**Background**
We supply drive axes to a large maker of packaging machines, who reviews our contract every year. Its next range needs a compact AC servo motor of the 80 mm frame, with built-in position feedback and fixed cables. It must replace motors already on the line without changes to mounting, couplings or drives. The maker's trade is small electric motors.

**Goals**
- 750 W: 2.39 N m continuous at 3000 rpm, from 5.1 A.
- 7.17 N m peak for 3 s, from 15.5 A; top speed 5000 rpm.
- Absolute position within a turn, 23 bits.
- Shaft load of 392 N radial at the middle of the key, with 147 N thrust. Bearings to last 10,000 h at 3000 rpm under both.
- Sealed to IP65.
- At most 110 mm long behind the flange face and 2.5 kg.

**Constraints**
- Volume: 50,000 a year.
- Flange 80 mm square, four M6 bolts on a 90 mm circle, fitted from the motor's side; pilot 70 h7, 3 mm high.
- Shaft 19 h6, 35 mm long from the flange face, with a 6 x 6 x 25 mm key and an M5 thread in its end.
- The body stays within the flange's square. On one side only, cable exits may reach 65 mm from the shaft axis.
- The harness plugs in at least 200 mm from the motor: a four-way power plug and a six-way encoder plug.
- The 220 V drive has a 310 V bus, a 5 V encoder supply and an RS-485 link. It handles overload protection.
- Air up to 40 °C, with water jets and some oil mist; storage down to -20 °C. The motor is bolted to an aluminium plate of at least 300 x 300 x 12 mm.
- No holding torque is needed with the power off.
- Dies and moulds may have one side slide each. Final assembly is by hand at benches with presses.

---

**What the ratings ask of the inside**

The flange fixes the width at 80 mm, so torque must come from a good use of the diameter and a short stack. I take a rotor 45 mm across and 44 mm long, with a 0.5 mm air gap. Its volume is 70 cm³, so the shear stress at its surface is 2.39 / (2 x 70e-6) = 17 kPa at the rating and 51 kPa at the peak. That calls for strong magnets and a full winding. No brake is needed, so none takes up length.

**Short end turns decide the winding**

A distributed winding runs smoothly, but its end turns need some 15 mm at each end. Coils wound round single teeth need 5.8 mm. The motor comes out 104 mm long with tooth coils; the other winding would make it about 122 mm, past the limit.

I choose twelve teeth and ten poles. The slots open only 2.2 mm at the bore, and a winding needle for this wire, with its play, takes about 3 mm. So the stator is divided into twelve T-shaped segments, each wound in the open. A round tongue, wider than its neck, locks each segment to the next.

Each segment is 88 sheets of 0.5 mm M400-50A electrical steel, stamped in a progressive die. The six at each end are narrower, to make room for the skirts of moulded PBT-GF30 insulators. PET film lines the slots.

A coil has 34 turns of 0.75 mm copper, and four in series make a phase. The 136 turns should give about 0.54 N m per ampere with warm magnets, an estimate to be tested. The back voltage between two lines at 5000 rpm is then 0.54 / √3 x 524 = 163 V. With the drop in the winding I estimate 193 V, under the drive's 220 V.

**Some 85 watts and a grip that fades**

At the 4.8 A I estimate for the rating, the copper works at 4.8 / 0.442 = 10.9 A/mm². A phase holds 136 x 117 mm = 15.9 m of wire, 0.86 ohm at 120 °C, so the copper loses 3 x 4.8² x 0.86 = 59 W. Iron adds an estimated 24 W. Air round the wires would hold this heat in, so the wound stator is potted in its housing with heat-conducting epoxy.

The housing is an A380 die casting. An extruded tube would need a separate front flange and one more sealed joint. The casting includes the flange, and its stator bore and front bearing pocket are turned in one setting. Hollow flutes at the corners let the M6 bolts in from behind.

The housing is shrunk on with 0.05 mm of interference. Aluminium outgrows steel by about 0.0007 mm per kelvin over 75 mm, so the grip is gone some 70 K above room temperature. The frame may reach 110 °C, so the potting also has to key the stator to ribs in the casting. More interference is no way out: I estimate 145 MPa in the flutes at -20 °C already, against a yield of 160.

**Magnets that stay on and don't cog**

Twenty NdFeB magnets, 3 mm thick, sit on a ten-sided core of stamped sheets. At 5000 rpm each pulls outward with 0.0048 x 524² x 0.0207 = 27 N, or 0.11 MPa on its bond. A glass-fibre wrap backs up the adhesive.

Twelve slots and ten poles cog sixty times a turn, every 6 degrees. The core is made in two halves turned 3 degrees apart, so that their main cogging cancels. A stamped aluminium balance ring closes each end, and the magnets that butt against it are bonded to it too.

**A front bearing that passes through the stator**

The bearing centres are 64 mm apart, and the radial load acts 30.5 mm ahead of the front one. That bearing takes 392 x 94.5 / 64 = 579 N and the rear one 187 N. A 6204 in front would be stronger, but its 47 mm ring can't pass the 46 mm bore when the rotor goes in from the rear. A 6004, 42 mm outside, can. Rated at 9.4 kN, it lasts (9400 / 579)³ million turns, or 24,000 h at 3000 rpm.

The rear 6202 locates the rotor next to the encoder. A steel plate with three M3 screws clamps its outer ring against a lip in the shield. Thrust and the 99 N of a wave washer add up to 246 N on it. With about 525 N of equivalent load against 7.65 kN, it lasts 17,000 h. It sits inside the ring-shaped connection board, which saves about 6 mm of length.

The C45 shaft bends under 12 N m at the front bearing, about 15 MPa on its 20 mm section. The peak torque presses the key's seat with 17 MPa.

**Reading 23 bits behind a hot motor**

A magnet and chip on the shaft's end would be simpler, but fall several bits short. I use a reflective glass disc on a turned aluminium hub, with an optical sensor 1.7 mm above it. The PPS-GF40 mount centres in a pilot bored in the same setting as the rear bearing's pocket.

Even a disc centred to 0.005 mm misreads by 0.005 / 11 rad, or 94 arcseconds, against a step of 0.15. So a turn against a master encoder is stored on the board. Its sensor is a 125 °C part. The leads' JST plug and socket are rated to only 85 °C and must change to a hotter type.

**Cables, earth and water**

The harness joins away from the motor, so both cables are fixed. The power cable ends in a crimped ferrule, which bears on a web in the moulded outlet and is potted there. The cores carry no pull. The earth core has extra length, so it comes taut last, and is screwed to a boss on the housing over a toothed washer. The encoder leads loop round their board, so the cover lifts clear before they are unplugged.

A lip seal of FKM closes the shaft, an O-ring the shield, and nitrile seals the cover and both outlets. The cover's gasket is squeezed from 1.5 to 1.15 mm. The outlets' screw holes are blind.

**Tools for 50,000 a year**

This volume pays for dies and moulds. The housing, the cover and both outlets each need one slide, for their side features. Shaft and hub are turned from bar. Bearings, magnets, the shaft seal, O-rings, screws, the disc and the plugs are bought.

**Putting it together, and taking it apart**

1. Stack, insulate and wind the teeth, join them into a ring and solder on the board.
2. Heat the housing and drop the stator in, over a rib that clocks it.
3. Fit the power outlet, solder the phase leads and pot the stator.
4. Slide in the rotor, with its shield, from the rear.
5. Fit the shaft seal, key, encoder and cover.

The encoder and bearings can be reached from the rear. A failed winding means a new housing too, the price of the potting.

**Check against the brief**

- 2.39 N m from 5.1 A: not shown yet, as my estimate passes by only 6%. A 40 mm stack would take 5.3 A when hottest, 4% over, so the stack is 44 mm long, which brings this to 5.3 x 40 / 44 = 4.8 A. This and the peak rest on my estimate of the torque per ampere, which is to be measured on a hot motor. If it falls short, the stack must grow, but the voltage at 5000 rpm has only 4% to spare.
- 7.17 N m from 15.5 A: not shown yet either, at an estimated 16 x 40 / 44 = 14.5 A when hottest, where a 40 mm stack would take 16 A. The power plug is rated for 9 A continuous, so its heating over the 3 s is to be tested.
- 5000 rpm: to be tested from cold. The motor needs about 193 V with warm magnets. Cold ones are about a tenth stronger, which makes it up to 212 V of the drive's 220.
- 23 bits: to be tested. The resolution rests on the bought sensor, the accuracy on the stored correction.
- Shaft loads: met. The 15 MPa in the shaft, trebled for notches, is 45 against a fatigue limit of about 250 for C45.
- Bearing life of 10,000 h: met for fatigue, with 17,000 h at the rear bearing. The bearings must be ordered with high-temperature grease, whose life near 110 °C is to be tested.
- IP65: to be tested for the motor, whose nitrile seals work near their heat limit and must change to HNBR, which also stands oil mist. It is missed at the two plugs, which aren't sealed and must lie out of the water jets. As the power plug carries 310 V, a box sealed to IP65 must enclose them; its place on the machine has to be worked out.
- Length: met, 104 of 110 mm. Mass: met, 2.3 of 2.5 kg.
- Cable exits: met, 55 of 65 mm from the axis. The body stays within 80 mm.
- Cables: met, both about 250 mm or longer, where 200 is asked.
- Flange: met in size, with a 70 h7 pilot and four holes on 90 mm. Only cap screws go in, since a hexagon head is 11 mm over its corners, and their 10 mm heads are tight: the flute's wall is 5.2 mm from the hole's centre, with a 0.5 mm blend at its foot. That would leave 4.7 mm of flat for a head 5 mm in radius, so the seats are spot-faced to 10.4 mm, 0.2 mm deep. This needs a trial cut, as the cutter has no room to spare beside the wall, and a trial fit. No washer goes under the heads.
- Shaft size: missed in part, as it is 19 h6 over only 29 of its 35 mm, then 20 mm across for the seal. The buyer has to say whether the couplings clear this step; if not, the seal must run on 19 mm.
- Drive: not shown. The plugs and supply match, but its encoder protocol and pole count have to be asked of the buyer.
- Heat in 40 °C air: to be tested. I expect about 121 °C in the winding, against about 130 for its PET film. It has no temperature sensor and relies on the drive's protection. Safety to the touch is missed: a frame at 110 °C burns a hand, so a perforated guard on the machine must cover the motor wherever it can be reached. Its shape has to be worked out with the machine, and the heat test must include it.
- Storage at -20 °C: to be tested, with an estimated 145 MPa in the flutes against a yield of 160. Another 0.008 mm of interference uses that up, and an H7 bore varies by 0.03 mm, so the flutes must be thicker or the parts matched.
- Slides: met, never more than one.

One more weak spot is balancing. The holes in the rings hold little putty, so a larger correction has to be drilled from their rims.

I have yet to settle the plug box and the guard, which belong on the machine and aren't in the model. Both hold up the motor's release.

design.py (build123d, millimetres) builds the pieces and their assembly, and ends with product, the parts list, where each made piece names the folder of its shop programs. Its other words: bodies: what moves as one, the first standing still; joins: how the copies of a body hold; joints: a tree, each at 0 in the pose drawn; flexible: thin and springy; cables: drawn only; order: each copy with the way it comes from, and how far; show: about six seconds of the product at work; stands: false if it is held, hung or bolted down; mounted: what a wall, door or bench holds; in_place: wound, tied or threaded where it sits; yearly: how many are made in a year; spec: the ratings, loads, sizes and flows of such a product; drives: what moves each axis; tools: tool points with their payload. Part 1 of 2:

FILE: design.py
"""AC servo motor, 80 mm frame: 750 W, 2.39 N m at 3000 rpm and 5.1 A; 12 slots, 10 poles, 23-bit encoder.

Pieces on the motor's axis are built in the motor's frame: z runs back from the flange face, x toward the outlets, y up.
"""
from math import cos, hypot, radians, sin, tan

from build123d import *


# ---- Outside
FRAME, EAR_T, EAR_R, EAR_BLEND = 80, 8, 5, 0.5
BOLT_CIRCLE, BOLT_D, BOLT_SINK_D = 90, 6.6, 7.4  # 80-frame servo flange: 4 x M6 on PCD 90
BOLT_SEAT = (10.4, 0.2)  # spot-faces that clear the flutes' blend from under the screws' heads: diameter and depth
PILOT_D, PILOT_UNDER, PILOT_H = 70, 0.02, 3  # 80-frame servo flange: pilot 70 h7
HOUSING_END, SHIELD_END, COVER_END = 77, 81, 104
FLUTE_DEPTH, FLUTE_R, SHOULDER_R = 14, 7.4, 4.1  # the corner flutes, where they meet the flange
CAST_DRAFT, CORE_DRAFT, DRAFT = 0.5, 3, 1
SLIM = HOUSING_END * tan(radians(CAST_DRAFT))  # what the draft takes off each side, from flange to shield
LOBE_SCREW = (21.5, 35.3)
COVER_SCREWS = [(LOBE_SCREW[0], LOBE_SCREW[1]), (-LOBE_SCREW[1], LOBE_SCREW[0]), (-LOBE_SCREW[0], -LOBE_SCREW[1]), (LOBE_SCREW[1], -LOBE_SCREW[0])]
SHIELD_SCREWS = [(y, x) for x, y in COVER_SCREWS]  # in the other four lobes
LOBE_CORE_D, LOBE_CORE_L, LOBE_CORE_AT = 5.2, 16, (21.2, 34.8)  # pockets from the flange face thin out the eight lobes
LOBE_CORES = [(i * a, j * b) for a, b in (LOBE_CORE_AT, LOBE_CORE_AT[::-1]) for i in (1, -1) for j in (1, -1)]
NAMEPLATE, NAMEPLATE_Z = (16, 40), 27.5
LABEL, LABEL_Z, LABEL_T = (25, 15), 81, 0.1

# ---- Housing and rear shield, inside
STOCK = 0.5  # left on the castings for turning
FRONT_WALL, RIM_W, SEAL_BOSS_D, FRONT_BOSS_D = 3.5, 3.5, 38, 48
RIB_ROOT, RIB_TOP, INNER_RIBS, PILOT_RIBS = 3, 10, 6, 3
CORE_D, BORE_DRAFT = 74.5, 1.07  # the cored bore at its mouth
SEAL = (20, 30, 5)
LIP_D, LEAD_IN = 26, 0.5
STATOR_KEY, STATOR_KEY_X, STATOR_KEY_END, STATOR_KEY_TOOTH = (4.5, 3.4), 33.5, 19.7, 3  # a cast rib that clocks the stator
FRONT_BEARING, FRONT_RING_D = (20, 42, 12), 27  # 6004, the floating one
REAR_BEARING, REAR_RING_D = (15, 35, 11), 21.4  # 6202 C3, the locating one
BALL_D = 6
WAVE_WASHER, WAVES, WAVE_GAP, WAVE_BITE = (34.5, 41.5, 0.46), 4, 2, 0.3  # for a 42 bore: 3.05 high when free, 99 N in this gap
WASHER_SEAT_Z, FRONT_BOSS_END = 3, 16
FRONT_BEARING_Z = WASHER_SEAT_Z + WAVE_GAP
POCKET_PLAY, POCKET_FIT = 0.02, 0.01  # the front ring slides in a G6 pocket, the rear one is tight in an M6 pocket
CREEP_RING, CREEP_GROOVE_Z, CREEP_GROOVE_DEPTH = (41.5, 1.5), 7, 1.2  # an O-ring keeps the sliding ring from creeping round
BORE_GROOVE_W, BORE_UNDERCUT = 2, 0.3
REAR_BOSS_D, REAR_BOSS_Z, REAR_LIP = 41, 68, (30, 1.5)  # the lip's bore and thickness
REAR_BEARING_Z = REAR_BOSS_Z + REAR_LIP[1]
REAR_BEARING_END = REAR_BEARING_Z + REAR_BEARING[2]
CLAMP, CLAMP_NIP = (REAR_LIP[0], 51.5, 2), 0.2  # the rear ring stands proud of its pocket, so that the plate presses on it
CLAMP_SCREWS_R, CLAMP_SCREW_ANGLES, CLAMP_SCREW_L, CLAMP_BOSS = 21, (60, 180, 300), 8, (7, 2)
SPIGOT_L, SPIGOT_BORE, SPIGOT_PLAY = 4, 71.7, 0.03
O_RING, O_RING_Z, GROOVE_W, GROOVE_DEPTH = (73, 1), 76, 1.4, 0.8
SHIELD_SCREW_L, SHIELD_SINK = 10, (6.2, 1.8)
POST_D, POST_H = 5.2, 2  # the shield's four posts, which locate the cover
ENCODER_SEAT_D, ENCODER_SEAT_Z, ENCODER_PILOT_D = 57, 84, 52  # the pilot is bored with the bearing's pocket
M3_CLEAR, M3_CORE, M3_TAP_DEPTH, M3_DRILL_DEPTH, EARTH_TAP_DEPTH = 3.4, 2.5, 9, 11, 8
M25_CLEAR, M25_CORE, M25_TAP_DEPTH, M25_DRILL_DEPTH = 2.9, 2.05, 3.8, 4.5  # blind, so that no water follows the screws

# ---- Stator
SLOTS, CLOCK = 12, -1  # CLOCK turns the first tooth, so that the phase leads pass between two coil ends
STATOR_D, STATOR_BORE, SHRINK_FIT = 75, 46, 0.05  # 95 MPa in the flutes, 145 at -20 C; when hot, the potting keys the stator to the ribs
STACK_Z, STACK_L = 21, 44
SHEET = 0.5  # laminations
SHEETS = round(STACK_L / SHEET)
STACK_END, STACK_MID = STACK_Z + STACK_L, STACK_Z + STACK_L / 2
YOKE_X, TOOTH_W, TIP_ROOT_X, TIP_X, TIP_W = 32.5, 6.5, 24.2, 23.3, 9.8
TONGUE_AT, TONGUE_R, TONGUE_OUT, SLOT_R = 35.9, 0.7, 0.4, 0.5  # the tongue is wider than its neck, so the teeth lock into a ring
DIE_PILOT_X, DIE_PILOT_D = 35.7, 1.6
END_SHEETS, SKIRT_T, SKIRT_PLAY = 6, 0.8, 0.05  # the sheets at each end of a stack are set back for the insulator's skirts
INTERLOCKS, INTERLOCK_D, INTERLOCK_H = (26.8, 30.2), 1.5, 0.25
FILM, LINER_END, LINER_L = 0.25, 8.5, 43.6  # it laps each skirt by 2.8, which gives 3 of creepage to the iron
SEPARATOR, SEPARATOR_T = (9, 52), 0.125
SADDLE_H, SADDLE_R = 1.55, 1.5
CHEEK_T, OUTER_CHEEK, INNER_CHEEK, BOARD_REST = 1.2, (16.6, 4.3), (11.2, 4), (7, 6)  # width, height
FOOT_D, FOOT_T, LEAD_SLOT_W, LEAD_SLOT_FLOOR = 72, 1, 1.2, 0.4
GATE_FLAT_X = 35.4  # a flat on the foot's rim leaves 0.8 for the gate's vestige inside the housing's cast bore
KEYWAY_W, FIN = 2.9, (2.1, 1.2, 3.5)  # two fins behind the cheek take the housing's key
PIN, PIN_X, PIN_PROUD, PIN_POST = (0.8, 7), 33.5, 0.7, 2.5  # terminal pins
COPPER_D, ENAMEL = 0.75, 0.03  # grade 2 winding wire, class 200, for inverter duty
WIRE_D, WIRE_PITCH, WIRE_GAP, WIRE_EASE = COPPER_D + 2 * ENAMEL, 0.85, 0.45, 0.07
LAYERS = [range(0, 9), range(7, -1, -1), range(1, 8), range(6, -1, -1), range(1, 4)]  # 34 turns: each layer's rows, from the yoke
LEAD_R, LEAD_LOW, LEAD_HIGH, LEAD_TAIL = 0.8, 0.85, 4.9, 0.3  # over the core: where the first lead leaves its slot, and where both hook round their pins
RING_BOARD, RING_BOARD_Z = (47, 71, 1.2), STACK_END + BOARD_REST[1]  # the rotor passes through it
BOARD_NOTCH, BOARD_NOTCH_X = (6.2, 1.5), 30.8  # width and corner radius, where the phase leads climb onto the board
PIN_END = RING_BOARD_Z + RING_BOARD[2] + PIN_PROUD
PIN_HOLE_D, TERMINAL_HOLE_D, TERMINAL_R, TERMINAL_STEP = 1.1, 1.4, 25.4, 12
RESIN_BORE, RESIN_END, RESIN_PLAY = 46.1, 74.4, 0.2  # the potting covers the board and every joint on it
TOOTH_ANGLES = [CLOCK + k * 360 / SLOTS for k in range(SLOTS)]
ROW_0, LAYER_0 = YOKE_X - FILM - WIRE_GAP, TOOTH_W / 2 + FILM + WIRE_GAP
PIN_Y = LAYER_0 + (len(LAYERS) - 1) * WIRE_PITCH - LEAD_R
START_PIN, FINISH_PIN = (PIN_X, PIN_Y), (PIN_X, -PIN_Y)
TERMINAL_ANGLES = {"W": CLOCK - 3 - TERMINAL_STEP, "U": CLOCK - 3, "V": CLOCK - 3 + TERMINAL_STEP}
BORE_GROOVES = [(FRONT_BEARING[1] + POCKET_PLAY, CREEP_GROOVE_Z, CREEP_GROOVE_DEPTH), (STATOR_D, STACK_Z, BORE_UNDERCUT)]  # bore, start, depth

# ---- Rotor
POLES, STAGGER, AIR_GAP, WRAP_T = 10, 3, 0.5, 0.25
MAGNET_W, MAGNET_T, MAGNET_CROWN_R, MAGNET_RIB_H = 11, 3, 16, 1.2
ROTOR_D = STATOR_BORE - 2 * AIR_GAP
CORE_FLAT = ROTOR_D / 2 - WRAP_T - MAGNET_T
CORE_BORE, CORE_FIT, ROTOR_INTERLOCK_R = 22, 0.06, 15.5
BALANCE_D, BALANCE_T, BALANCE_HOLE_D = 42, 2, 2.5
SHAFT_D, SHAFT_OUT, END_THREAD = 19, 35, (5, 12)  # 80-frame servo shaft: 19 h6 x 35, tapped M5
KEY, KEY_SEAT, KEY_FIT, KEY_Z = (6, 25), 3.5, 0.03, -19.5  # DIN 6885 A 6 x 6 x 25, tight in a P9 seat
HUB_STOP_Z = -5  # the step to the seal's track stops a hub 2 clear of the pilot
CIRCLIP, CIRCLIP_GROOVE_W, CIRCLIP_LUG = (14.3, 18.2, 1), 1.1, 3.6  # DIN 471 15 x 1
COLLAR_D, REAR_SHOULDER_D, JOURNAL_FIT, TRACK_UNDER = 26, 19.5, 0.01, 0.05
UNDERCUT, TAIL_D, TAIL_Z, TAIL_END, TAIL_THREAD = (1, 0.3), 9, 83.5, 90.5, (3, 7)
SEATS = (SHAFT_D - 0.01, SEAL[0] - TRACK_UNDER, FRONT_BEARING[0] + JOURNAL_FIT, CORE_BORE + CORE_FIT, REAR_BEARING[0] + JOURNAL_FIT, TAIL_D - 0.01)
COLLAR_Z = FRONT_BEARING_Z + FRONT_BEARING[2]
CORE_SEAT = (STACK_Z - BALANCE_T, STACK_END + BALANCE_T)
END_DRILL, TAIL_DRILL = (4.2, END_THREAD[1] + 3), (M3_CORE, TAIL_THREAD[1] + 2)
END_CENTRE_D, TAIL_CENTRE_D = 7, 4.2  # 60-degree centres for grinding

# ---- Encoder
HUB_D, HUB_Z, HUB_FLANGE, HUB_WALL = 15, 84, (24, 1.5), 2.5
DISC = (12, 26, 1)
SENSOR, SENSOR_R, SENSOR_GAP = (5, 0.9), 11, 1.7
ENCODER_BOARD, ENCODER_BOARD_Z = (8, 44, 1.6), TAIL_END + DISC[2] + SENSOR_GAP + SENSOR[1]
BOARD_SCREW_R, BOARD_SCREW_ANGLES, BOARD_HOLE_D, TAPPING_PILOT = 18.5, (60, 180, 300), 2.4, 1.75
MOUNT_WALL, MOUNT_BOSS_D, MOUNT_PLAY, WING_R, WING_W, WING_T = 2.1, 4.8, 0.1, 29, 7, 3
MOUNT_SPIGOT, MOUNT_RIM, MOUNT_BORE = (1.5, 1.2), (1.2, 1.3), 17  # wall and height; they keep the sensor within 0.1 of its place
SOCKET, BOARD_PLUG, SOCKET_X, PLUG_OUT, PIN_PITCH = (4.1, 8.3, 4.3), (5.7, 6.3, 4.1), 18.3, 2.6, 1.25  # JST GH, 4 ways
SOCKET_ANGLE, LOOP_R, LOOP_ANGLES = 120, 31, (35, 103)  # the leads run round the board, so that the cover lifts clear before it is unplugged

# ---- Cover
COVER_EDGE_R, POCKET_R, POCKET_EDGE_R, POCKET_Z = 0.8, 4.4, 1, 92
COVER_WALL, COVER_LIP, POCKET_WALL, COVER_SCREW_L = 2.2, 1, 1.3, 14
COVER_RIB, PILOT_DEPTH = (9, 4.2), 7.6  # ribs behind the encoder outlet, from its pad inward, keep its screws' holes blind
POST_PLAY = 0.4
MEDALLION = (20, 0.3)
HOLLOW_D, HOLLOW_AT = 5.8, 0.985  # cores in the four closed lobes, just inside the shield's screws
GASKET_T, GASKET_GAP, GASKET_BORE = 1.5, 1.15, 67

# ---- Power outlet: its own x points to the flange, its z away from the housing
POWER_Z, POWER_X, POWER_SCREW_Y = 63.5, 42, 9.5
SEAL_PLAN, SEAL_T, SEAL_BITE = [(-13, 11.7), (0.5, 15.7), (9.5, 11.5)], 3, 0.25
SKIRT_PLAN, SKIRT_H = [(-11, 9.3), (0.5, 14.2), (9.2, 10)], 7
HOOD_REAR, HOOD_W, HOOD_H, HOOD_R, HOOD_SLOPE, HOOD_EDGE_R = -10.6, 17.6, 13, (1.2, 3), 1.5, 0.6
LOW_ROOM = [(-9.3, -8.1, 0.6), (-3.5, -10.5, 0.6), (-3.5, -6, 2.9), (2.3, -6), (4.4, -7), (7.6, 1.9), (7.6, 8.9, 0.6), (3.5, 10.8, 0.6), (3.5, 6, 2.9),
            (-3.5, 6, 2.9), (-3.5, 10.5, 0.6), (-9.3, 8.1, 0.6)]
HIGH_ROOM = [(-7.8, -4.8, 0.6), (1.4, -4.8), (2.3, -6), (4.4, -7), (7.6, 1.9), (7.6, 4.8, 0.6), (-7.8, 4.8, 0.6)]
NOTCH_R = 3.2
OUTLET_WALL, POWER_BOSS_D, OUTLET_SCREW_L = 1.6, 5, 10
NOSE_ANGLE, NOSE_FROM, NOSE_TO, NOSE_H = -20, 6.5, 13, 6.5
RELIEF_BODY, RELIEF_TIP, RELIEF_RIBS, RELIEF_SLOT = (13, 6), (9.6, 2.5), 18, (1.6, 1)
NOSE_BORE, NOSE_WEB, RELIEF_NECK_D = 9, (7.3, 2), 9.3  # the nose squeezes the neck onto the cable; the web behind it takes the pull
RELIEF_BEAD, RELIEF_BEADS_AT = (0.2, 1.2), (-3.4, -1.4, 7.4)  # sealing beads in its bore: height and width
FERRULE, FERRULE_X = (6.5, 8, 3), 3.3  # as crimped into the jacket: bore, across flats, length
JACKET_X, POWER_POTTING_X = 3, 2.6
WINDOW, WINDOW_AT, WINDOW_DRAFT = (6.1, 7.5, 1.6), (-5.8, -2.3), 5  # the phase leads' way through the housing
WINDOW_COLLAR, WINDOW_COLLAR_L = (0.1, 1.1), 2  # the seal's collar lines it: how far its outside and its bore lie inside the window
EARTH_AT, EARTH_BOSS_D, LUG_ANGLE, LUG_T, TOOTHED_T = (-5.4, 5), 6, -22, 0.6, 0.4
LUG_BARREL = (4.4, 2.6, 3.6)  # from the screw, across, high
POWER_CABLE_D = 7
CORE_WIRE_D, CORE_PITCH = 1.6, 1.75  # 0.75 mm2

# ---- Encoder outlet: its own x runs along its nose, its z away from the cover
SIGNAL_Z, SIGNAL_PAD_X, SIGNAL_ANGLE = 92.8, 39.4, -45
CAP_W, CAP_R, CAP_H, CAP_SEAT_H, CAP_SEAL_T = 17.4, 4.2, 8.9, 3.9, 1.5
CAP_SCREW_Y, CAP_NOTCH_R, CAP_NOTCH_W, CAP_NOTCH_Y = 7, 2.5, 9.2, 10
CAP_NOSE_TO, CAP_NOSE_H, CAP_BORE_H = 17, 8.5, 4.25
CAP_WALL, CAP_NOTCH_WALL, CAP_FOOT_D, CAP_FOOT_H = 1.4, 1.1, 3.8, 1.15
GROMMET, GROMMET_WALL, GROMMET_L = (9, 6.8, 2.1), 0.9, 2.2  # the board's plug passes through it
POTTING_X, CAP_SCREW_L, BOARD_SCREW_L = 3.6, 12, 8
SIGNAL_CABLE_D = 6
SIGNAL_WIRE_D = 0.9

POWER_PLUG, POWER_PLUG_AT, POWER_PLUG_ANGLE = (23.6, 9.8), (78, 130.5), 135
PLUG_BODY_L, SILO_W, SILO_PITCH = 14, 3.8, 4.2  # Mini Universal MATE-N-LOK
JACKET_END_AT, JACKET_END_ANGLE = (83, 110), 108
SIGNAL_PLUG, SIGNAL_PLUG_AT, SIGNAL_PLUG_ANGLE = (32, 16, 10), (109, 96), 122
PLUG_SEAM_X, PLUG_BOOT = 4, (7.5, 6.5, 6)  # where its rear cap begins; its boot's two diameters and length

UP, DOWN = (Align.CENTER, Align.CENTER, Align.MIN), (Align.CENTER, Align.CENTER, Align.MAX)
MOTOR = Location(Plane((0, 0, FRAME / 2), x_dir=(0, -1, 0), z_dir=(-1, 0, 0)))
SLOT_MIDDLE = Rot(Z=180 / SLOTS) * Pos(YOKE_X / cos(radians(180 / SLOTS)) - 0.05 - SEPARATOR[0] / 2, SEPARATOR_T / 2) * Rot(X=90)
POWER_PLANE = Plane((POWER_X, 0, POWER_Z), x_dir=(0, 0, -1), z_dir=(1, 0, 0))
SIGNAL_PLANE = Plane(Plane((SIGNAL_PAD_X, 0, SIGNAL_Z), x_dir=(0, 0, -1), z_dir=(1, 0, 0)).location * Rot(Z=SIGNAL_ANGLE))


def slope(length, degrees):
    return length * tan(radians(degrees))


def polar(r, degrees):
    return r * cos(radians(degrees)), r * sin(radians(degrees))


def level(z):
    return Plane.XY.offset(z)


def outline(points):
    """A sketch from corners (x, y) or (x, y, radius)."""
    with BuildSketch() as sketch:
        Polygon(*[p[:2] for p in points], align=None)
        for p in points:
            if len(p) > 2:
                fillet(sketch.vertices().sort_by_distance((p[0], p[1], 0))[0], p[2])
    return sketch.sketch


def section(points):
    """A half section to revolve about z, from corners (r, z) or (r, z, radius)."""
    return Plane.XZ * outline(points)


def plan(half, radius):
    """An outline that is symmetric about x, from the corners of its upper half."""
    return outline([(x, -y, radius) for x, y in half] + [(x, y, radius) for x, y in half[::-1]])


def drafted(sketch, height, degrees):
    """An extrusion whose sides lean in by the draft; a negative draft leans out."""
    blocks = []
    for face in sketch.faces():
        with BuildPart() as block:
            extrude(face, height)
            draft([f for f in block.faces() if abs(f.normal_at().dot(face.normal_at())) < 0.01], Plane(face), degrees if height > 0 else -degrees)
        blocks += block.solids()
    return blocks


def tunnel(height, foot):
    """The section of an outlet's nose: round above, with drafted sides down to its flat underside."""
    r = height / 2
    with BuildSketch() as sketch:
        with BuildLine():
            sides = [Line((side * foot / 2, 0), (side * r * cos(radians(3)), r + r * sin(radians(3)))) for side in (1, -1)]
            ThreePointArc(sides[0] @ 1, (0, height), sides[1] @ 1)
            Line(sides[0] @ 0, sides[1] @ 0)
        make_face()
    return sketch.sketch


def body_outline(inset):
    """The square with four fluted corners that housing, shield and cover share."""
    wide, narrow = FRAME - 2 * inset, FRAME - 2 * FLUTE_DEPTH - 2 * inset
    with BuildSketch() as sketch:
        Rectangle(wide, narrow)
        Rectangle(narrow, wide)
        fillet(sketch.vertices().sort_by_distance((0, 0, 0))[:4], FLUTE_R + inset)
        fillet(sketch.vertices().sort_by_distance((0, 0, 0))[-8:], SHOULDER_R - inset)
    return sketch.sketch


def lobe_pockets(screws, radius):
    """Round-cornered pockets about the screws, open toward the corner."""
    size = 3 * POCKET_R + radius
    with BuildSketch() as sketch:
        with Locations(*[(x + (size / 2 - radius) * x / abs(x), y + (size / 2 - radius) * y / abs(y)) for x, y in screws]):
            RectangleRounded(size, size, radius)
    return sketch.sketch


def window(inset=0):
    with BuildSketch() as sketch:
        with Locations(WINDOW_AT):
            RectangleRounded(WINDOW[0] - 2 * inset, WINDOW[1] - 2 * inset, WINDOW[2] - inset)
    return sketch.sketch


def grommet(inset=0):
    with BuildSketch() as sketch:
        RectangleRounded(GROMMET[0] - 2 * inset, GROMMET[1] - 2 * inset, GROMMET[2] - inset)
    return sketch.sketch


def tapped(d, core, z, thread, depth, way=1):
    """The section of a blind tapped hole, its thread plain at the major diameter."""
    return section([(0, z), (d / 2, z), (d / 2, z + way * thread), (core / 2, z + way * thread), (core / 2, z + way * depth), (0, z + way * (depth + slope(core / 2, 20)))])


# ---------------------------------------------------------------- Housing

def housing_core():
    """The room that the die's core leaves inside the housing, before the ribs."""
    pocket, boss, mouth = FRONT_BEARING[1] / 2 - 0.3, FRONT_BOSS_D / 2, HOUSING_END + STOCK
    deep, floor = FRONT_BOSS_END - FRONT_WALL, WASHER_SEAT_Z + STOCK
    with BuildPart() as core:
        revolve(section([(0, floor), (pocket - slope(deep, CORE_DRAFT), floor, 0.8), (pocket, FRONT_BOSS_END), (boss, FRONT_BOSS_END, 0.8),
                         (boss + slope(deep, CORE_DRAFT), FRONT_WALL, 1.5), (CORE_D / 2 - slope(mouth - FRONT_WALL, BORE_DRAFT), FRONT_WALL, 1.5),
                         (CORE_D / 2, mouth), (0, mouth)]), Axis.Z)
    return core.part


def inner_ribs():
    """Six ribs round the bearing boss, and the stator's key."""
    root = FRONT_WALL - 0.5
    with BuildPart() as ribs:
        with BuildSketch(level(root)):
            with PolarLocations(STATOR_KEY_X + STATOR_KEY[0] / 2, 1, TOOTH_ANGLES[STATOR_KEY_TOOTH]):
                Rectangle(*STATOR_KEY)
        extrude(amount=STATOR_KEY_END - root, taper=CORE_DRAFT / 2)
        chamfer(ribs.edges().group_by(Axis.Z)[-1], LEAD_IN)
        with BuildSketch(level(root)):
            with PolarLocations((CORE_D + FRONT_BOSS_D) / 4 - 0.3, INNER_RIBS):
                Rectangle((CORE_D - FRONT_BOSS_D) / 2 + 1, RIB_ROOT)
        extrude(amount=RIB_TOP - root, taper=CORE_DRAFT)
    return ribs.part


def fluted_body():
    """The body behind the flange, with the blend at the foot of its flutes."""
    inside = FRAME / 2 - slope(EAR_T + 4 * EAR_BLEND, CAST_DRAFT)
    with BuildPart() as blend:
        with Locations(level(EAR_T)):
            Box(2 * FRAME, 2 * FRAME, 1, align=DOWN)
        body = drafted(level(EAR_T) * body_outline(slope(EAR_T, CAST_DRAFT)), HOUSING_END + STOCK - EAR_T, CAST_DRAFT)
        add(body)
        fillet([edge for edge in blend.edges().filter_by(Plane.XY).group_by(Axis.Z)[1] if edge.length < FRAME], EAR_BLEND)
        extrude(level(EAR_T) * plan([(-inside, inside), (inside, inside)], EAR_R), 2 * EAR_BLEND, mode=Mode.INTERSECT)
        add(body)
    return blend.part


def housing_casting():
    """The housing as it leaves the die, with stock on the flange, the pilot, the bores and the rear face."""
    face, front, rim = -STOCK, -PILOT_H - STOCK, PILOT_D / 2 - RIM_W
    lean, half = slope(PILOT_H, 2 * CORE_DRAFT), FRAME / 2 + slope(STOCK, CAST_DRAFT)
    with BuildPart() as casting:
        # flange and fluted body
        add(drafted(level(face) * plan([(-half, half), (half, half)], EAR_R), EAR_T + STOCK, CAST_DRAFT))
        add(fluted_body())
        with BuildSketch(level(face), mode=Mode.PRIVATE) as cored:
            with PolarLocations(BOLT_CIRCLE / 2, 4, 45):
                Circle(BOLT_D / 2 - 0.3)
        add(drafted(cored.sketch, EAR_T + STOCK, CORE_DRAFT), mode=Mode.SUBTRACT)
        with Locations(level(EAR_T)), PolarLocations(BOLT_CIRCLE / 2, 4, 45):
            Cone(BOLT_SINK_D / 2 - 1.5, BOLT_SINK_D / 2, 1.5, align=DOWN, mode=Mode.SUBTRACT)
        with BuildSketch(level(face), mode=Mode.PRIVATE) as cored:
            with Locations(*LOBE_CORES):
                Circle(LOBE_CORE_D / 2)
        add(drafted(cored.sketch, LOBE_CORE_L, CORE_DRAFT / 2), mode=Mode.SUBTRACT)
        # pilot, with a recess between its rim and the seal boss
        revolve(section([(0, front), (PILOT_D / 2 + STOCK - lean / 2, front), (PILOT_D / 2 + STOCK, face), (0, face)]), Axis.Z)
        revolve(section([(SEAL_BOSS_D / 2, front), (rim, front), (rim - lean, 0, 1), (SEAL_BOSS_D / 2 + lean, 0, 1)]), Axis.Z, mode=Mode.SUBTRACT)
        with BuildSketch(level(0.5)):
            with PolarLocations((rim + SEAL_BOSS_D / 2) / 2, PILOT_RIBS, 90):
                Rectangle(rim - SEAL_BOSS_D / 2 + 2, RIB_ROOT)
        extrude(amount=-PILOT_H, taper=2 * CORE_DRAFT)
        # inside: bore, bearing boss and its ribs
        add(housing_core(), mode=Mode.SUBTRACT)
        add(inner_ribs())
        seat = SEAL[2] - PILOT_H - STOCK
        revolve(section([(0, front), (SEAL[1] / 2 - 0.3, front), (SEAL[1] / 2 - 0.7, seat, 0.8), (LIP_D / 2 - 0.3, seat), (LIP_D / 2 - 0.6, WASHER_SEAT_Z + STOCK), (0, WASHER_SEAT_Z + STOCK)]),
                Axis.Z, mode=Mode.SUBTRACT)
        # under the power outlet: two screw bosses, the earth boss and the window
        with BuildSketch(POWER_PLANE):
            with Locations((0, POWER_SCREW_Y), (0, -POWER_SCREW_Y)):
                Circle(POWER_BOSS_D / 2)
            with Locations(EARTH_AT):
                Circle(EARTH_BOSS_D / 2)
        extrude(amount=-SEAL_T, taper=-CORE_DRAFT)
        extrude(POWER_PLANE.offset(-2) * window(), -4, taper=WINDOW_DRAFT, mode=Mode.SUBTRACT)
    return casting.part


def make_housing():
    seal, pocket, bore = SEAL[1] / 2, (FRONT_BEARING[1] + POCKET_PLAY) / 2, STATOR_D / 2
    seat, pilot = SEAL[2] - PILOT_H, (PILOT_D - PILOT_UNDER) / 2
    with BuildPart() as housing:
        add(housing_casting())
        # turned from the front: flange face, pilot and seal seat
        revolve(section([(0, -10), (FRAME, -10), (FRAME, 0), (pilot, 0), (pilot, LEAD_IN - PILOT_H), (pilot - LEAD_IN, -PILOT_H),
                         (seal + LEAD_IN, -PILOT_H), (seal, LEAD_IN - PILOT_H), (seal, seat), (0, seat)]), Axis.Z, mode=Mode.SUBTRACT)
        # turned from the rear: rear face, stator bore and bearing pocket
        revolve(section([(0, seat), (LIP_D / 2, seat), (LIP_D / 2, WASHER_SEAT_Z), (pocket, WASHER_SEAT_Z),
                         (pocket, FRONT_BOSS_END - LEAD_IN), (pocket + 2 * LEAD_IN, FRONT_BOSS_END + LEAD_IN), (pocket + 2 * LEAD_IN, STACK_Z), (bore, STACK_Z),
                         (bore, HOUSING_END - LEAD_IN), (bore + LEAD_IN / 2, HOUSING_END), (FRAME, HOUSING_END), (FRAME, SHIELD_END), (0, SHIELD_END)]), Axis.Z, mode=Mode.SUBTRACT)
        for d, z, depth in BORE_GROOVES:
            with Locations(level(z)):
                Cylinder(d / 2 + depth, BORE_GROOVE_W, align=UP, mode=Mode.SUBTRACT)
        with BuildSketch():
            with PolarLocations(BOLT_CIRCLE / 2, 4, 45):
                Circle(BOLT_D / 2)
        extrude(amount=EAR_T, mode=Mode.SUBTRACT)
        with Locations(level(EAR_T - BOLT_SEAT[1])), PolarLocations(BOLT_CIRCLE / 2, 4, 45):
            Cylinder(BOLT_SEAT[0] / 2, BOLT_SEAT[1] + 2 * EAR_BLEND, align=UP, mode=Mode.SUBTRACT)
        hole = revolve(tapped(3, M3_CORE, HOUSING_END, M3_TAP_DEPTH, M3_DRILL_DEPTH, -1), Axis.Z, mode=Mode.PRIVATE)
        with Locations(*SHIELD_SCREWS):
            add(hole, mode=Mode.SUBTRACT)
        hole = revolve(tapped(2.5, M25_CORE, 0, M25_TAP_DEPTH, M25_DRILL_DEPTH, -1), Axis.Z, mode=Mode.PRIVATE)
        with Locations(POWER_PLANE), Locations((0, POWER_SCREW_Y), (0, -POWER_SCREW_Y)):
            add(hole, mode=Mode.SUBTRACT)
        with Locations(POWER_PLANE), Locations(EARTH_AT):
            Hole(3 / 2, EARTH_TAP_DEPTH)
    return housing.part


# ---------------------------------------------------------------- Rear shield

def clamp_screws():
    return [polar(CLAMP_SCREWS_R, a) for a in CLAMP_SCREW_ANGLES]


def shield_casting():
    """The rear shield as it leaves the die."""
    face, tip, seat, lugs = HOUSING_END - STOCK, HOUSING_END - SPIGOT_L - STOCK, ENCODER_SEAT_Z + STOCK, HOUSING_END - CLAMP_BOSS[1]
    boss, inside, recess = REAR_BOSS_D / 2, SPIGOT_BORE / 2, REAR_BEARING_END - CLAMP_NIP + STOCK
    pocket, floor, pilot = REAR_BEARING[1] / 2 - 0.3, REAR_BEARING_Z + STOCK, ENCODER_PILOT_D / 2 - 0.3
    with BuildPart() as casting:
        add(drafted(level(face) * body_outline(SLIM - 0.05), SHIELD_END - face, 2 * DRAFT))
        # spigot and bearing boss, with three lugs for the clamp's screws and a flute for each screw's tip
        revolve(section([(0, REAR_BOSS_Z), (boss, REAR_BOSS_Z, 0.8), (boss + 0.5, face), (inside - 0.35, face), (inside, tip), (STATOR_D / 2 + 0.3, tip),
                         (STATOR_D / 2 + STOCK, face), (STATOR_D / 2 + STOCK, face + 1), (0, face + 1)]), Axis.Z)
        revolve(section([(boss + 0.5, face), (inside - 0.35, face), (inside - 0.42, face + 1, 0.8), (boss + 0.57, face + 1, 0.8)]), Axis.Z, mode=Mode.SUBTRACT)
        with Locations(level(lugs)), Locations(*clamp_screws()):
            Cone(CLAMP_BOSS[0] / 2, CLAMP_BOSS[0] / 2 + 0.3, CLAMP_BOSS[1] + 1, align=UP)
            Cone(M3_CLEAR / 2 + 0.2, M3_CLEAR / 2, lugs - REAR_BOSS_Z + 1, align=DOWN, mode=Mode.SUBTRACT)
        # encoder seat with two wing bosses; posts for the cover
        revolve(section([(0, SHIELD_END), (ENCODER_SEAT_D / 2 + 0.2, SHIELD_END), (ENCODER_SEAT_D / 2, seat), (0, seat)]), Axis.Z)
        with BuildSketch(level(SHIELD_END)):
            SlotCenterToCenter(2 * WING_R, WING_W, rotation=90)
        extrude(amount=seat - SHIELD_END, taper=CORE_DRAFT)
        with BuildSketch(level(SHIELD_END)):
            with Locations(*COVER_SCREWS):
                Circle(POST_D / 2)
        extrude(amount=POST_H, taper=CORE_DRAFT)
        # cored from the rear: recess, pocket and lip
        revolve(section([(0, REAR_BOSS_Z), (REAR_LIP[0] / 2 - 0.6, REAR_BOSS_Z), (REAR_LIP[0] / 2 - 0.3, floor), (pocket - slope(recess - floor, CORE_DRAFT), floor, 0.8), (pocket, recess),
                         (pilot - 0.4, recess, 0.8), (pilot, seat), (0, seat)]), Axis.Z, mode=Mode.SUBTRACT)
    return casting.part


def make_rear_shield():
    spigot, tip, root = (STATOR_D - SPIGOT_PLAY) / 2, HOUSING_END - SPIGOT_L, STATOR_D / 2 - GROOVE_DEPTH
    groove_from, groove_to = O_RING_Z - GROOVE_W / 2, O_RING_Z + GROOVE_W / 2
    lip, pocket, pilot, recess = REAR_LIP[0] / 2, (REAR_BEARING[1] - POCKET_FIT) / 2, ENCODER_PILOT_D / 2, REAR_BEARING_END - CLAMP_NIP
    with BuildPart() as shield:
        add(shield_casting())
        # turned from the front: joint face, spigot with its O-ring groove
        revolve(section([(SPIGOT_BORE / 2 - 1, tip - 1), (FRAME, tip - 1), (FRAME, HOUSING_END), (spigot, HOUSING_END), (spigot, groove_to), (root, groove_to),
                         (root, groove_from), (spigot, groove_from), (spigot, tip + 0.3), (spigot - 0.3, tip), (SPIGOT_BORE / 2 - 1, tip)]), Axis.Z, mode=Mode.SUBTRACT)
        # turned from the rear: lip, bearing pocket, the clamp's recess, the encoder's pilot and seat
        revolve(section([(0, REAR_BOSS_Z), (lip, REAR_BOSS_Z), (lip, REAR_BEARING_Z), (pocket, REAR_BEARING_Z), (pocket, recess - LEAD_IN), (pocket + LEAD_IN, recess), (pilot, recess),
                         (pilot, ENCODER_SEAT_Z - 0.3), (pilot + 0.3, ENCODER_SEAT_Z), (WING_R + WING_W, ENCODER_SEAT_Z), (WING_R + WING_W, ENCODER_SEAT_Z + 1), (0, ENCODER_SEAT_Z + 1)]),
                Axis.Z, mode=Mode.SUBTRACT)
        with Locations(level(SHIELD_END)):
            with Locations(*SHIELD_SCREWS):
                CounterBoreHole(M3_CLEAR / 2, SHIELD_SINK[0] / 2, SHIELD_SINK[1], SHIELD_END - HOUSING_END)
        with BuildSketch(level(ENCODER_SEAT_Z)):
            with Locations(*COVER_SCREWS, *clamp_screws(), (0, WING_R), (0, -WING_R)):
                Circle(3 / 2)
        extrude(amount=HOUSING_END - CLAMP_BOSS[1] - ENCODER_SEAT_Z, mode=Mode.SUBTRACT)
    return shield.part


def make_bearing_clamp():
    """A plate that presses the rear bearing's outer ring onto the shield's lip."""
    with BuildPart() as plate:
        add(ring(*CLAMP))
        with Locations(*clamp_screws()):
            Hole(M3_CLEAR / 2)
    return plate.part


# ---------------------------------------------------------------- Stator

def lamination(slot_wall):
    """One T of the divided core, with tongue, groove, pilot hole and two interlock dimples. slot_wall: its corners from the bore to the yoke."""
    edge, yoke = 180 / SLOTS, slot_wall[-1][0]
    with BuildPart() as sheet:
        with BuildSketch() as tee:
            Circle((STATOR_D + SHRINK_FIT) / 2)
            Circle(STATOR_BORE / 2, mode=Mode.SUBTRACT)
            half = [(STATOR_BORE / 2 - 1, slot_wall[0][1]), *slot_wall, (yoke, slope(yoke, edge)), (FRAME / 2, slope(FRAME / 2, edge))]
            Polygon(*[(x, -y) for x, y in half], *half[::-1], align=None, mode=Mode.INTERSECT)
            fillet(tee.vertices().filter_by(lambda v: v.X > TIP_X and abs(abs(v.Y) - slot_wall[-1][1]) < 0.01), SLOT_R)
            with Locations(Rot(Z=edge) * Pos(TONGUE_AT, TONGUE_OUT)):
                Circle(TONGUE_R)
            with Locations(Rot(Z=-edge) * Pos(TONGUE_AT, TONGUE_OUT)):
                Circle(TONGUE_R + 0.02, mode=Mode.SUBTRACT)
            with Locations((DIE_PILOT_X, 0)):
                Circle(DIE_PILOT_D / 2, mode=Mode.SUBTRACT)
        extrude(amount=SHEET)
        with Locations(*[(x, 0, SHEET) for x in INTERLOCKS]):
            Cylinder(INTERLOCK_D / 2, INTERLOCK_H, align=UP)
        with Locations(*[(x, 0, 0) for x in INTERLOCKS]):
            Cylinder(INTERLOCK_D / 2, INTERLOCK_H, align=UP, mode=Mode.SUBTRACT)
    return sheet.part


def make_stator_lamination():
    return lamination([(TIP_X, TIP_W / 2), (TIP_ROOT_X, TOOTH_W / 2), (YOKE_X, TOOTH_W / 2)])


def make_end_lamination():
    return lamination([(YOKE_X + SKIRT_T + SKIRT_PLAY, TOOTH_W / 2 - SKIRT_T - SKIRT_PLAY)])


def liner_line():
    """The corners of the slot wall that a liner lies on: along the yoke, down the tooth, out over the tip and beyond."""
    return [(YOKE_X, LINER_END), (YOKE_X, TOOTH_W / 2), (TIP_ROOT_X, TOOTH_W / 2), (2 * TIP_X - TIP_ROOT_X, TIP_W - TOOTH_W / 2)]


def make_slot_liner():
    with BuildPart() as liner:
        with BuildSketch():
            with BuildLine():
                FilletPolyline(*liner_line(), radius=SLOT_R)
                offset(amount=FILM, side=Side.RIGHT)
            make_face()
            with Locations((TIP_X, 0)):
                Rectangle(FRAME, FRAME, align=(Align.MIN, Align.CENTER), mode=Mode.INTERSECT)
        extrude(amount=LINER_L / 2, both=True)
    return liner.part


def make_phase_separator():
    with BuildPart() as separator:
        with BuildSketch():
            RectangleRounded(*SEPARATOR, 0.5)
        extrude(amount=SEPARATOR_T)
    return separator.part


def make_insulator():
    """The end of a coil former: a saddle between two cheeks, with a skirt down each slot wall, under the liner, and posts for two pins."""
    outer, inner, saddle_w = YOKE_X - FILM, TIP_X + CHEEK_T, TOOTH_W + 2 * FILM
    back, side, end = YOKE_X + SKIRT_T, TOOTH_W / 2 - SKIRT_T, OUTER_CHEEK[0] / 2 - 0.1
    with BuildPart() as insulator:
        with BuildSketch():
            add(outline([(STATOR_BORE / 2 - 1, side), (back, side, SLOT_R + 0.1), (back, end), (YOKE_X, end), (YOKE_X, TOOTH_W / 2, SLOT_R), (TIP_ROOT_X, TOOTH_W / 2, SLOT_R),
                         (TIP_X, TIP_W / 2), (STATOR_BORE / 2 - 1, TIP_W / 2)]))
            Circle(RESIN_BORE / 2, mode=Mode.SUBTRACT)
            mirror(about=Plane.XZ)
        extrude(amount=0.1 - END_SHEETS * SHEET)
        chamfer(insulator.edges().group_by(Axis.Z)[0].filter_by(lambda edge: abs(abs(edge.center().Y) - side) < 0.01), 0.3)
        extrude(Plane.YZ.offset(inner - CHEEK_T / 2) * outline([(-saddle_w / 2, 0), (saddle_w / 2, 0), (saddle_w / 2, SADDLE_H, SADDLE_R), (-saddle_w / 2, SADDLE_H, SADDLE_R)]), outer - inner + CHEEK_T)
        for x, (width, height) in ((outer + CHEEK_T / 2, OUTER_CHEEK), (outer + CHEEK_T / 2, BOARD_REST), (inner - CHEEK_T / 2, INNER_CHEEK)):
            with BuildSketch():
                with Locations((x, 0)):
                    Rectangle(CHEEK_T, width)
            extrude(amount=height, taper=DRAFT)
        with BuildSketch():
            Circle(FOOT_D / 2)
            with Locations((outer + CHEEK_T / 2, 0)):
                Rectangle(GATE_FLAT_X - outer - CHEEK_T / 2, 2 * end, align=(Align.MIN, Align.CENTER), mode=Mode.INTERSECT)
        extrude(amount=FOOT_T)
        # posts for the pins, fins for the housing's key, a slot for the first lead, room for the last sheet's dimples
        with BuildSketch():
            with Locations(START_PIN, FINISH_PIN):
                Rectangle(PIN_POST, PIN_POST)
        extrude(amount=OUTER_CHEEK[1], taper=DRAFT)
        with BuildSketch():
            with Locations((outer + CHEEK_T - 0.2, 0)), GridLocations(0, KEYWAY_W + FIN[1], 1, 2):
                Rectangle(*FIN[:2], align=(Align.MIN, Align.CENTER))
        extrude(amount=FIN[2], taper=DRAFT)
        with Locations(level(OUTER_CHEEK[1])), Locations(START_PIN, FINISH_PIN):
            Hole(PIN[0] / 2, STACK_END + OUTER_CHEEK[1] - PIN_END + PIN[1])
        with BuildSketch(level(LEAD_SLOT_FLOOR)):
            with Locations((ROW_0 + 0.4, (saddle_w + LEAD_SLOT_W) / 2)):
                Rectangle(PIN_X + LEAD_R - ROW_0, LEAD_SLOT_W - 0.02, align=(Align.MIN, Align.CENTER))
        extrude(amount=BOARD_REST[1], taper=-DRAFT, mode=Mode.SUBTRACT)
        with Locations((outer, (saddle_w + LEAD_SLOT_W) / 2)):
            Box(2 * FILM, LEAD_SLOT_W - 0.02, LEAD_SLOT_FLOOR, align=UP, mode=Mode.SUBTRACT)
        with Locations(*[(x, 0) for x in INTERLOCKS]):
            Cylinder(INTERLOCK_D / 2 + 0.2, INTERLOCK_H + 0.1, align=UP, mode=Mode.SUBTRACT)
    return insulator.part


def make_terminal_pin():
    """The knurl on its foot cuts into a hole of the pin's own size, so that the post isn't stretched; drawn plain"""
    with BuildPart() as pin:
        Cylinder(PIN[0] / 2, PIN[1], align=DOWN)
        chamfer(pin.edges().filter_by(GeomType.CIRCLE), 0.25)
    return pin.part


COIL_START, COIL_HEADING = (PIN_X - LEAD_R, PIN_Y - LEAD_TAIL, STACK_L / 2 + LEAD_HIGH), (0, 1, 0)


def coil_bends():
    """The wire from one pin to the other, as (straight, then the radius of a quarter bend, the heading after it, its step toward the yoke)."""
    radius, rear = SADDLE_R + WIRE_GAP, SADDLE_H - SADDLE_R
    across, along = 2 * (LAYER_0 - radius), STACK_L + 2 * rear
    forward, back, left, right, out, inward = (0, 0, -1), (0, 0, 1), (0, -1, 0), (0, 1, 0), (1, 0, 0), (-1, 0, 0)
    first_lead = [(LEAD_TAIL, out), (0, left), (PIN_Y - LAYER_0 - LEAD_R, forward), (LEAD_HIGH - LEAD_LOW - 2 * LEAD_R, inward), (PIN_X - ROW_0 - LEAD_R, forward)]
    last_lead = [(along - rear + LEAD_HIGH - LEAD_R, out), (PIN_X - ROW_0 + LAYERS[-1][-1] * WIRE_PITCH - LEAD_R, right), (0, inward)]
    turns = [(row, radius + layer * WIRE_PITCH) for layer, rows in enumerate(LAYERS) for row in rows]
    bends, side = [(straight, LEAD_R, after, 0) for straight, after in first_lead], along - rear + LEAD_LOW - LEAD_R
    for (row, r), (next_row, next_r) in zip(turns, turns[1:] + turns[-1:]):
        step, rise = (row - next_row) * WIRE_PITCH, next_r - r
        bends += [(side, r, left, 0), (across, r, back, 0), (along + rise, r, right, 0), (across, next_r, forward, step)]
        side = along
    return bends[:-2] + [(straight, LEAD_R, after, 0) for straight, after in last_lead]


def make_coil():
    """z = 0 is the middle of the stack. A bend that steps aside lies aslant, and the wire eases into it and out of it."""
    at = end = Vector(COIL_START)
    heading = Vector(COIL_HEADING)
    with BuildPart() as coil:
        with BuildLine() as wire:
            for straight, r, after, step in coil_bends():
                begin, after, aside = end + heading * straight, Vector(after), Vector(step / 2, 0, 0)
                end = begin + (heading + after) * r + aside * 2
                into, out = (heading * r + aside).normalized(), (after * r + aside).normalized()
                points = [begin - heading * WIRE_EASE, begin + into * WIRE_EASE, end - out * WIRE_EASE, end + after * WIRE_EASE] if step else [begin, end]
                if straight:
                    Line(at, points[0])
                for first, second, tangent in zip(points, points[1:], (heading, into, out)):
                    TangentArc(first, second, tangent=tangent)
                at, heading = points[-1], after
            Line(at, at + heading * LEAD_TAIL)
        with BuildSketch(Plane(COIL_START, z_dir=COIL_HEADING)):
            Circle(WIRE_D / 2)
        sweep(path=wire.wire())
    return coil.part


def board_rim():
    """The connection board's outline, with the notch for the phase leads."""
    with BuildSketch() as sketch:
        Circle(RING_BOARD[1] / 2)
        with Locations((BOARD_NOTCH_X, WINDOW_AT[1])):
            RectangleRounded(FRAME / 4, *BOARD_NOTCH, align=(Align.MIN, Align.CENTER), mode=Mode.SUBTRACT)
    return sketch.sketch


def make_connection_board():
    with BuildPart() as board:
        with BuildSketch():
            add(board_rim())
            Circle(RING_BOARD[0] / 2, mode=Mode.SUBTRACT)
            with PolarLocations(0, SLOTS, CLOCK):
                with Locations(START_PIN, FINISH_PIN):
                    Circle(PIN_HOLE_D / 2, mode=Mode.SUBTRACT)
            with Locations(*[polar(TERMINAL_R, a) for a in TERMINAL_ANGLES.values()]):
                Circle(TERMINAL_HOLE_D / 2, mode=Mode.SUBTRACT)
        extrude(amount=RING_BOARD[2])
    return board.part


def tooth_room():
    """What one wound tooth takes up; z = 0 is the middle of the stack."""
    core, wire, outer = STACK_L / 2, WIRE_D / 2, YOKE_X - FILM
    with BuildPart() as room:
        # tooth tip and liners, then the coil in three steps
        half = [(STATOR_BORE / 2 - 1, TIP_W / 2), (TIP_X, TIP_W / 2), (TIP_X, INNER_CHEEK[0] / 2 - 0.1), (TIP_X + CHEEK_T, TOOTH_W / 2 + FILM)]
        extrude(outline([(x, -y) for x, y in half] + half[::-1]), core, both=True)
        for row, layer in ((LAYERS[0][-1], 1), (LAYERS[2][-1], 3), (LAYERS[4][-1], 4)):
            x, thick = ROW_0 - row * WIRE_PITCH - 0.5, WIRE_GAP + layer * WIRE_PITCH + wire
            with BuildSketch(Plane.YZ.offset(x)):
                RectangleRounded(TOOTH_W + 2 * (FILM + thick), STACK_L + 2 * (SADDLE_H + thick), SADDLE_R + thick)
            extrude(amount=outer + CHEEK_T / 2 - x)
        # the insulators' cheeks, posts and fins, and the leads
        for x0, x1, width, height in ((TIP_X, TIP_X + CHEEK_T + 0.1, *INNER_CHEEK), (outer, outer + CHEEK_T, *OUTER_CHEEK), (outer, PIN_X + PIN_POST / 2, 2 * PIN_Y + PIN_POST + 0.2, BOARD_REST[1]),
                                      (outer, outer + CHEEK_T + FIN[0], KEYWAY_W + 2 * FIN[1], FIN[2])):
            with Locations((x0, 0)):
                Box(x1 - x0, width, STACK_L + 2 * height, align=(Align.MIN, Align.CENTER, Align.CENTER))
        with Locations((ROW_0 - LAYERS[-1][-1] * WIRE_PITCH - 0.6, -PIN_Y - LEAD_R, core - 1)):
            Box(PIN_X - ROW_0 + LAYERS[-1][-1] * WIRE_PITCH, 1.1, LEAD_HIGH + 1.5, align=(Align.MIN, Align.CENTER, Align.MIN))
        with Locations(level(PIN_END - STACK_MID)), Locations(START_PIN, FINISH_PIN):
            Cylinder(PIN[0] / 2, PIN[1] / 2, align=DOWN)
    return room.part

def make_stator_potting():
    """Epoxy, cast under vacuum round a mandrel once the stator is wired in the housing. It also fills the gaps between the wires and the small hollows"""
    bore, slot, step, top = RESIN_BORE / 2, YOKE_X, SPIGOT_BORE / 2 - 0.3, RING_BOARD_Z + RING_BOARD[2]
    front, rear, shoulder, leads = STACK_Z - FOOT_T, STACK_END + FOOT_T, HOUSING_END - SPIGOT_L - RESIN_PLAY, top + CORE_WIRE_D + 0.1
    tooth, separator = tooth_room(), make_phase_separator()
    with BuildPart() as resin:
        add(housing_core())
        split(bisect_by=level(front), keep=Keep.BOTTOM)
        add(inner_ribs(), mode=Mode.SUBTRACT)
        revolve(section([(0, front), (slot, front), (slot, rear), (STATOR_D / 2, rear), (STATOR_D / 2, shoulder), (step, shoulder), (step - 0.15, RESIN_END), (0, RESIN_END)]), Axis.Z)
        Cylinder(bore, HOUSING_END, align=UP, mode=Mode.SUBTRACT)
        with Locations(level(STACK_MID)), PolarLocations(0, SLOTS, CLOCK):
            add(tooth, mode=Mode.SUBTRACT)
            add(SLOT_MIDDLE * separator, mode=Mode.SUBTRACT)
        with BuildSketch(level(RING_BOARD_Z)):
            add(board_rim())
            Circle(RING_BOARD[0] / 2, mode=Mode.SUBTRACT)
        extrude(amount=RING_BOARD[2], mode=Mode.SUBTRACT)
        # room for the phase leads, the seal's collar and the earth screw's tip
        with BuildSketch(Plane.XZ.offset(-WINDOW_AT[1])):
            Polygon((FRAME / 2, top - 4.5), (BOARD_NOTCH_X + 0.2, top - 1.4), (BOARD_NOTCH_X + 0.2, leads), (PIN_X, leads - 0.3), (FRAME / 2, top - 1.4), align=None)
        extrude(amount=BOARD_NOTCH[0] / 2 - 0.1, both=True, mode=Mode.SUBTRACT)
        with BuildSketch(level(top)):
            Polygon(*[polar(TERMINAL_R - 1, a) for a in (TERMINAL_ANGLES["V"] + 3, TERMINAL_ANGLES["U"], TERMINAL_ANGLES["W"] - 3)],
                    *[(BOARD_NOTCH_X + 1, WINDOW_AT[1] + y) for y in (-5, 5)], align=None)
        extrude(amount=leads - top, mode=Mode.SUBTRACT)
        with BuildSketch(POWER_PLANE):
            add(window())
            with Locations(EARTH_AT):
                Circle(3 / 2)
        extrude(amount=STATOR_D / 2 - 1.1 - POWER_X, mode=Mode.SUBTRACT)
    return resin.part


# ---------------------------------------------------------------- Rotor

def shaft_outline():
    """The shaft's (r, z) from its tip to its tail: key seat, seal track, journal, collar, core seat, journal with the circlip's groove, encoder spigot."""
    end, track, front, core, rear, tail = (d / 2 for d in SEATS)
    (wide, deep), (core_from, core_to), groove, groove_end = UNDERCUT, CORE_SEAT, CIRCLIP[0] / 2, REAR_BEARING_END + CIRCLIP_GROOVE_W
    return [(end - 1, -SHAFT_OUT), (end, 1 - SHAFT_OUT), (end, HUB_STOP_Z - 1), (track, HUB_STOP_Z), (track, FRONT_BEARING_Z - 0.5), (front, FRONT_BEARING_Z),
            (front, COLLAR_Z - wide), (front - deep, COLLAR_Z - wide), (front - deep, COLLAR_Z), (COLLAR_D / 2, COLLAR_Z), (COLLAR_D / 2, core_from),
            (core - deep, core_from), (core - deep, core_from + wide), (core, core_from + wide), (core, core_to), (REAR_SHOULDER_D / 2, REAR_BEARING_Z),
            (rear - deep, REAR_BEARING_Z), (rear - deep, REAR_BEARING_Z + wide), (rear, REAR_BEARING_Z + wide),
            (rear, REAR_BEARING_END), (groove, REAR_BEARING_END), (groove, groove_end), (rear, groove_end), (rear, TAIL_Z - LEAD_IN), (rear - LEAD_IN, TAIL_Z),
            (tail - deep, TAIL_Z), (tail - deep, TAIL_Z + wide), (tail, TAIL_Z + wide), (tail, TAIL_END - LEAD_IN), (tail - LEAD_IN, TAIL_END)]


def make_shaft():
    with BuildPart() as shaft:
        revolve(section([(0, -SHAFT_OUT), *shaft_outline(), (0, TAIL_END)]), Axis.Z)
        revolve(tapped(END_THREAD[0], END_DRILL[0], -SHAFT_OUT, END_THREAD[1], END_DRILL[1]), Axis.Z, mode=Mode.SUBTRACT)
        revolve(tapped(TAIL_THREAD[0], TAIL_DRILL[0], TAIL_END, TAIL_THREAD[1], TAIL_DRILL[1], -1), Axis.Z, mode=Mode.SUBTRACT)
        for d, z, way in ((END_CENTRE_D, -SHAFT_OUT, 1), (TAIL_CENTRE_D, TAIL_END, -1)):
            revolve(section([(0, z), (d / 2, z), (0, z + way * slope(d / 2, 60))]), Axis.Z, mode=Mode.SUBTRACT)
        with BuildSketch(Plane((0, SHAFT_D / 2 - KEY_SEAT, KEY_Z), x_dir=(0, 0, 1), z_dir=(0, 1, 0))):
            SlotOverall(KEY[1], KEY[0] - KEY_FIT)
        extrude(amount=KEY_SEAT, mode=Mode.SUBTRACT)
    return shaft.part


def make_key():
    with BuildPart() as key:
        with BuildSketch():
            SlotOverall(KEY[1], KEY[0])
        extrude(amount=KEY[0])
        chamfer(key.edges().filter_by(Plane.XY), 0.3)
    return key.part


def make_rotor_lamination():
    """Ten flats for the magnets, with a low rib between each two."""
    seat = MAGNET_W / 2 + 0.05
    flat = [(CORE_FLAT + MAGNET_RIB_H, -seat), (CORE_FLAT, -seat), (CORE_FLAT, seat), (CORE_FLAT + MAGNET_RIB_H, seat)]
    with BuildPart() as sheet:
        with BuildSketch():
            Polygon(*[Vector(p).rotate(Axis.Z, k * 360 / POLES) for k in range(POLES) for p in flat], align=None)
            Circle(CORE_BORE / 2, mode=Mode.SUBTRACT)
        extrude(amount=SHEET)
        with PolarLocations(ROTOR_INTERLOCK_R, POLES // 2):
            with Locations((0, 0, SHEET)):
                Cylinder(INTERLOCK_D / 2, INTERLOCK_H, align=UP)
            Cylinder(INTERLOCK_D / 2, INTERLOCK_H, align=UP, mode=Mode.SUBTRACT)
    return sheet.part


def make_magnet():
    """Flat below and crowned above, so that it thins toward its edges."""
    with BuildPart() as magnet:
        with BuildSketch():
            with Locations((MAGNET_T - MAGNET_CROWN_R, 0)):
                Circle(MAGNET_CROWN_R)
            Rectangle(MAGNET_T + 1, MAGNET_W, align=(Align.MIN, Align.CENTER), mode=Mode.INTERSECT)
        extrude(amount=STACK_L / 2)
    return magnet.part


def ring(bore, outside, length):
    with BuildPart() as tube:
        with BuildSketch():
            Circle(outside / 2)
            Circle(bore / 2, mode=Mode.SUBTRACT)
        extrude(amount=length)
    return tube.part


def make_magnet_wrap():
    return ring(ROTOR_D - 2 * WRAP_T, ROTOR_D, STACK_L)


def make_balance_ring():
    """Its holes clear the core's last dimples and take the balancing putty."""
    with BuildPart() as disc:
        add(ring(CORE_BORE, BALANCE_D, BALANCE_T))
        with PolarLocations(ROTOR_INTERLOCK_R, POLES // 2):
            Hole(BALANCE_HOLE_D / 2)
    return disc.part


# ---------------------------------------------------------------- Bearings and seals

def inner_ring(size, ring_d):
    with BuildPart() as race:
        add(ring(size[0], ring_d, size[2]))
        chamfer(race.edges().filter_by(GeomType.CIRCLE).sort_by(SortBy.RADIUS)[:2], 0.3)
        with Locations((0, 0, size[2] / 2)):
            Torus(sum(size[:2]) / 4, BALL_D / 2 + 0.02, mode=Mode.SUBTRACT)
    return race.part


def outer_ring(size, ring_d):
    """The outer ring with two recessed seals."""
    outside, inside, width = size[1] / 2, ring_d / 2 + 0.1, size[2]
    land = outside - (outside - inside) / 3
    with BuildPart() as race:
        revolve(section([(inside, 0.3), (land, 0.3), (land, 0), (outside - 0.3, 0), (outside, 0.3), (outside, width - 0.3), (outside - 0.3, width),
                         (land, width), (land, width - 0.3), (inside, width - 0.3)]), Axis.Z)
        with Locations((0, 0, width / 2)):
            Torus(sum(size[:2]) / 4, BALL_D / 2)
    return race.part


def make_front_inner_ring():
    return inner_ring(FRONT_BEARING, FRONT_RING_D)


def make_front_outer_ring():
    return outer_ring(FRONT_BEARING, FRONT_RING_D)


def make_rear_inner_ring():
    return inner_ring(REAR_BEARING, REAR_RING_D)


def make_rear_outer_ring():
    return outer_ring(REAR_BEARING, REAR_RING_D)


def make_wave_washer():
    """Its waves are drawn a little into the ring and the floor that they press on."""
    height = WAVE_GAP + WAVE_BITE - WAVE_WASHER[2]
    rims = [Edge.make_spline([(*polar(d / 2, a), height * (1 - cos(radians(WAVES * a))) / 2) for a in range(0, 360, 9)], periodic=True) for d in WAVE_WASHER[:2]]
    with BuildPart() as washer:
        add(Solid.extrude(Face.make_surface_from_curves(*rims), (0, 0, WAVE_WASHER[2])))
    return washer.part


def make_shaft_seal():
    """A rubber-covered case with a dust lip and a sealing lip."""
    lip, case, width = SEAL[0] / 2, SEAL[1] / 2 + 0.04, SEAL[2]
    with BuildPart() as seal:
        revolve(section([(lip, 0), (case - 0.3, 0), (case, 0.3), (case, width - 0.5), (case - 0.3, width), (case - 1.2, width), (case - 1.2, 1.3), (lip + 1.8, 1.3), (lip + 1.8, width - 0.6),
                         (lip + 0.5, width - 0.6), (lip - 0.15, width - 1.4), (lip + 0.8, 1.5), (lip, 0.5)]), Axis.Z)
    return seal.part


def o_ring(bore, cord):
    with BuildPart() as rubber:
        Torus((bore + cord) / 2, cord / 2)
    return rubber.part


def make_o_ring():
    return o_ring(*O_RING)


def make_creep_ring():
    return o_ring(*CREEP_RING)
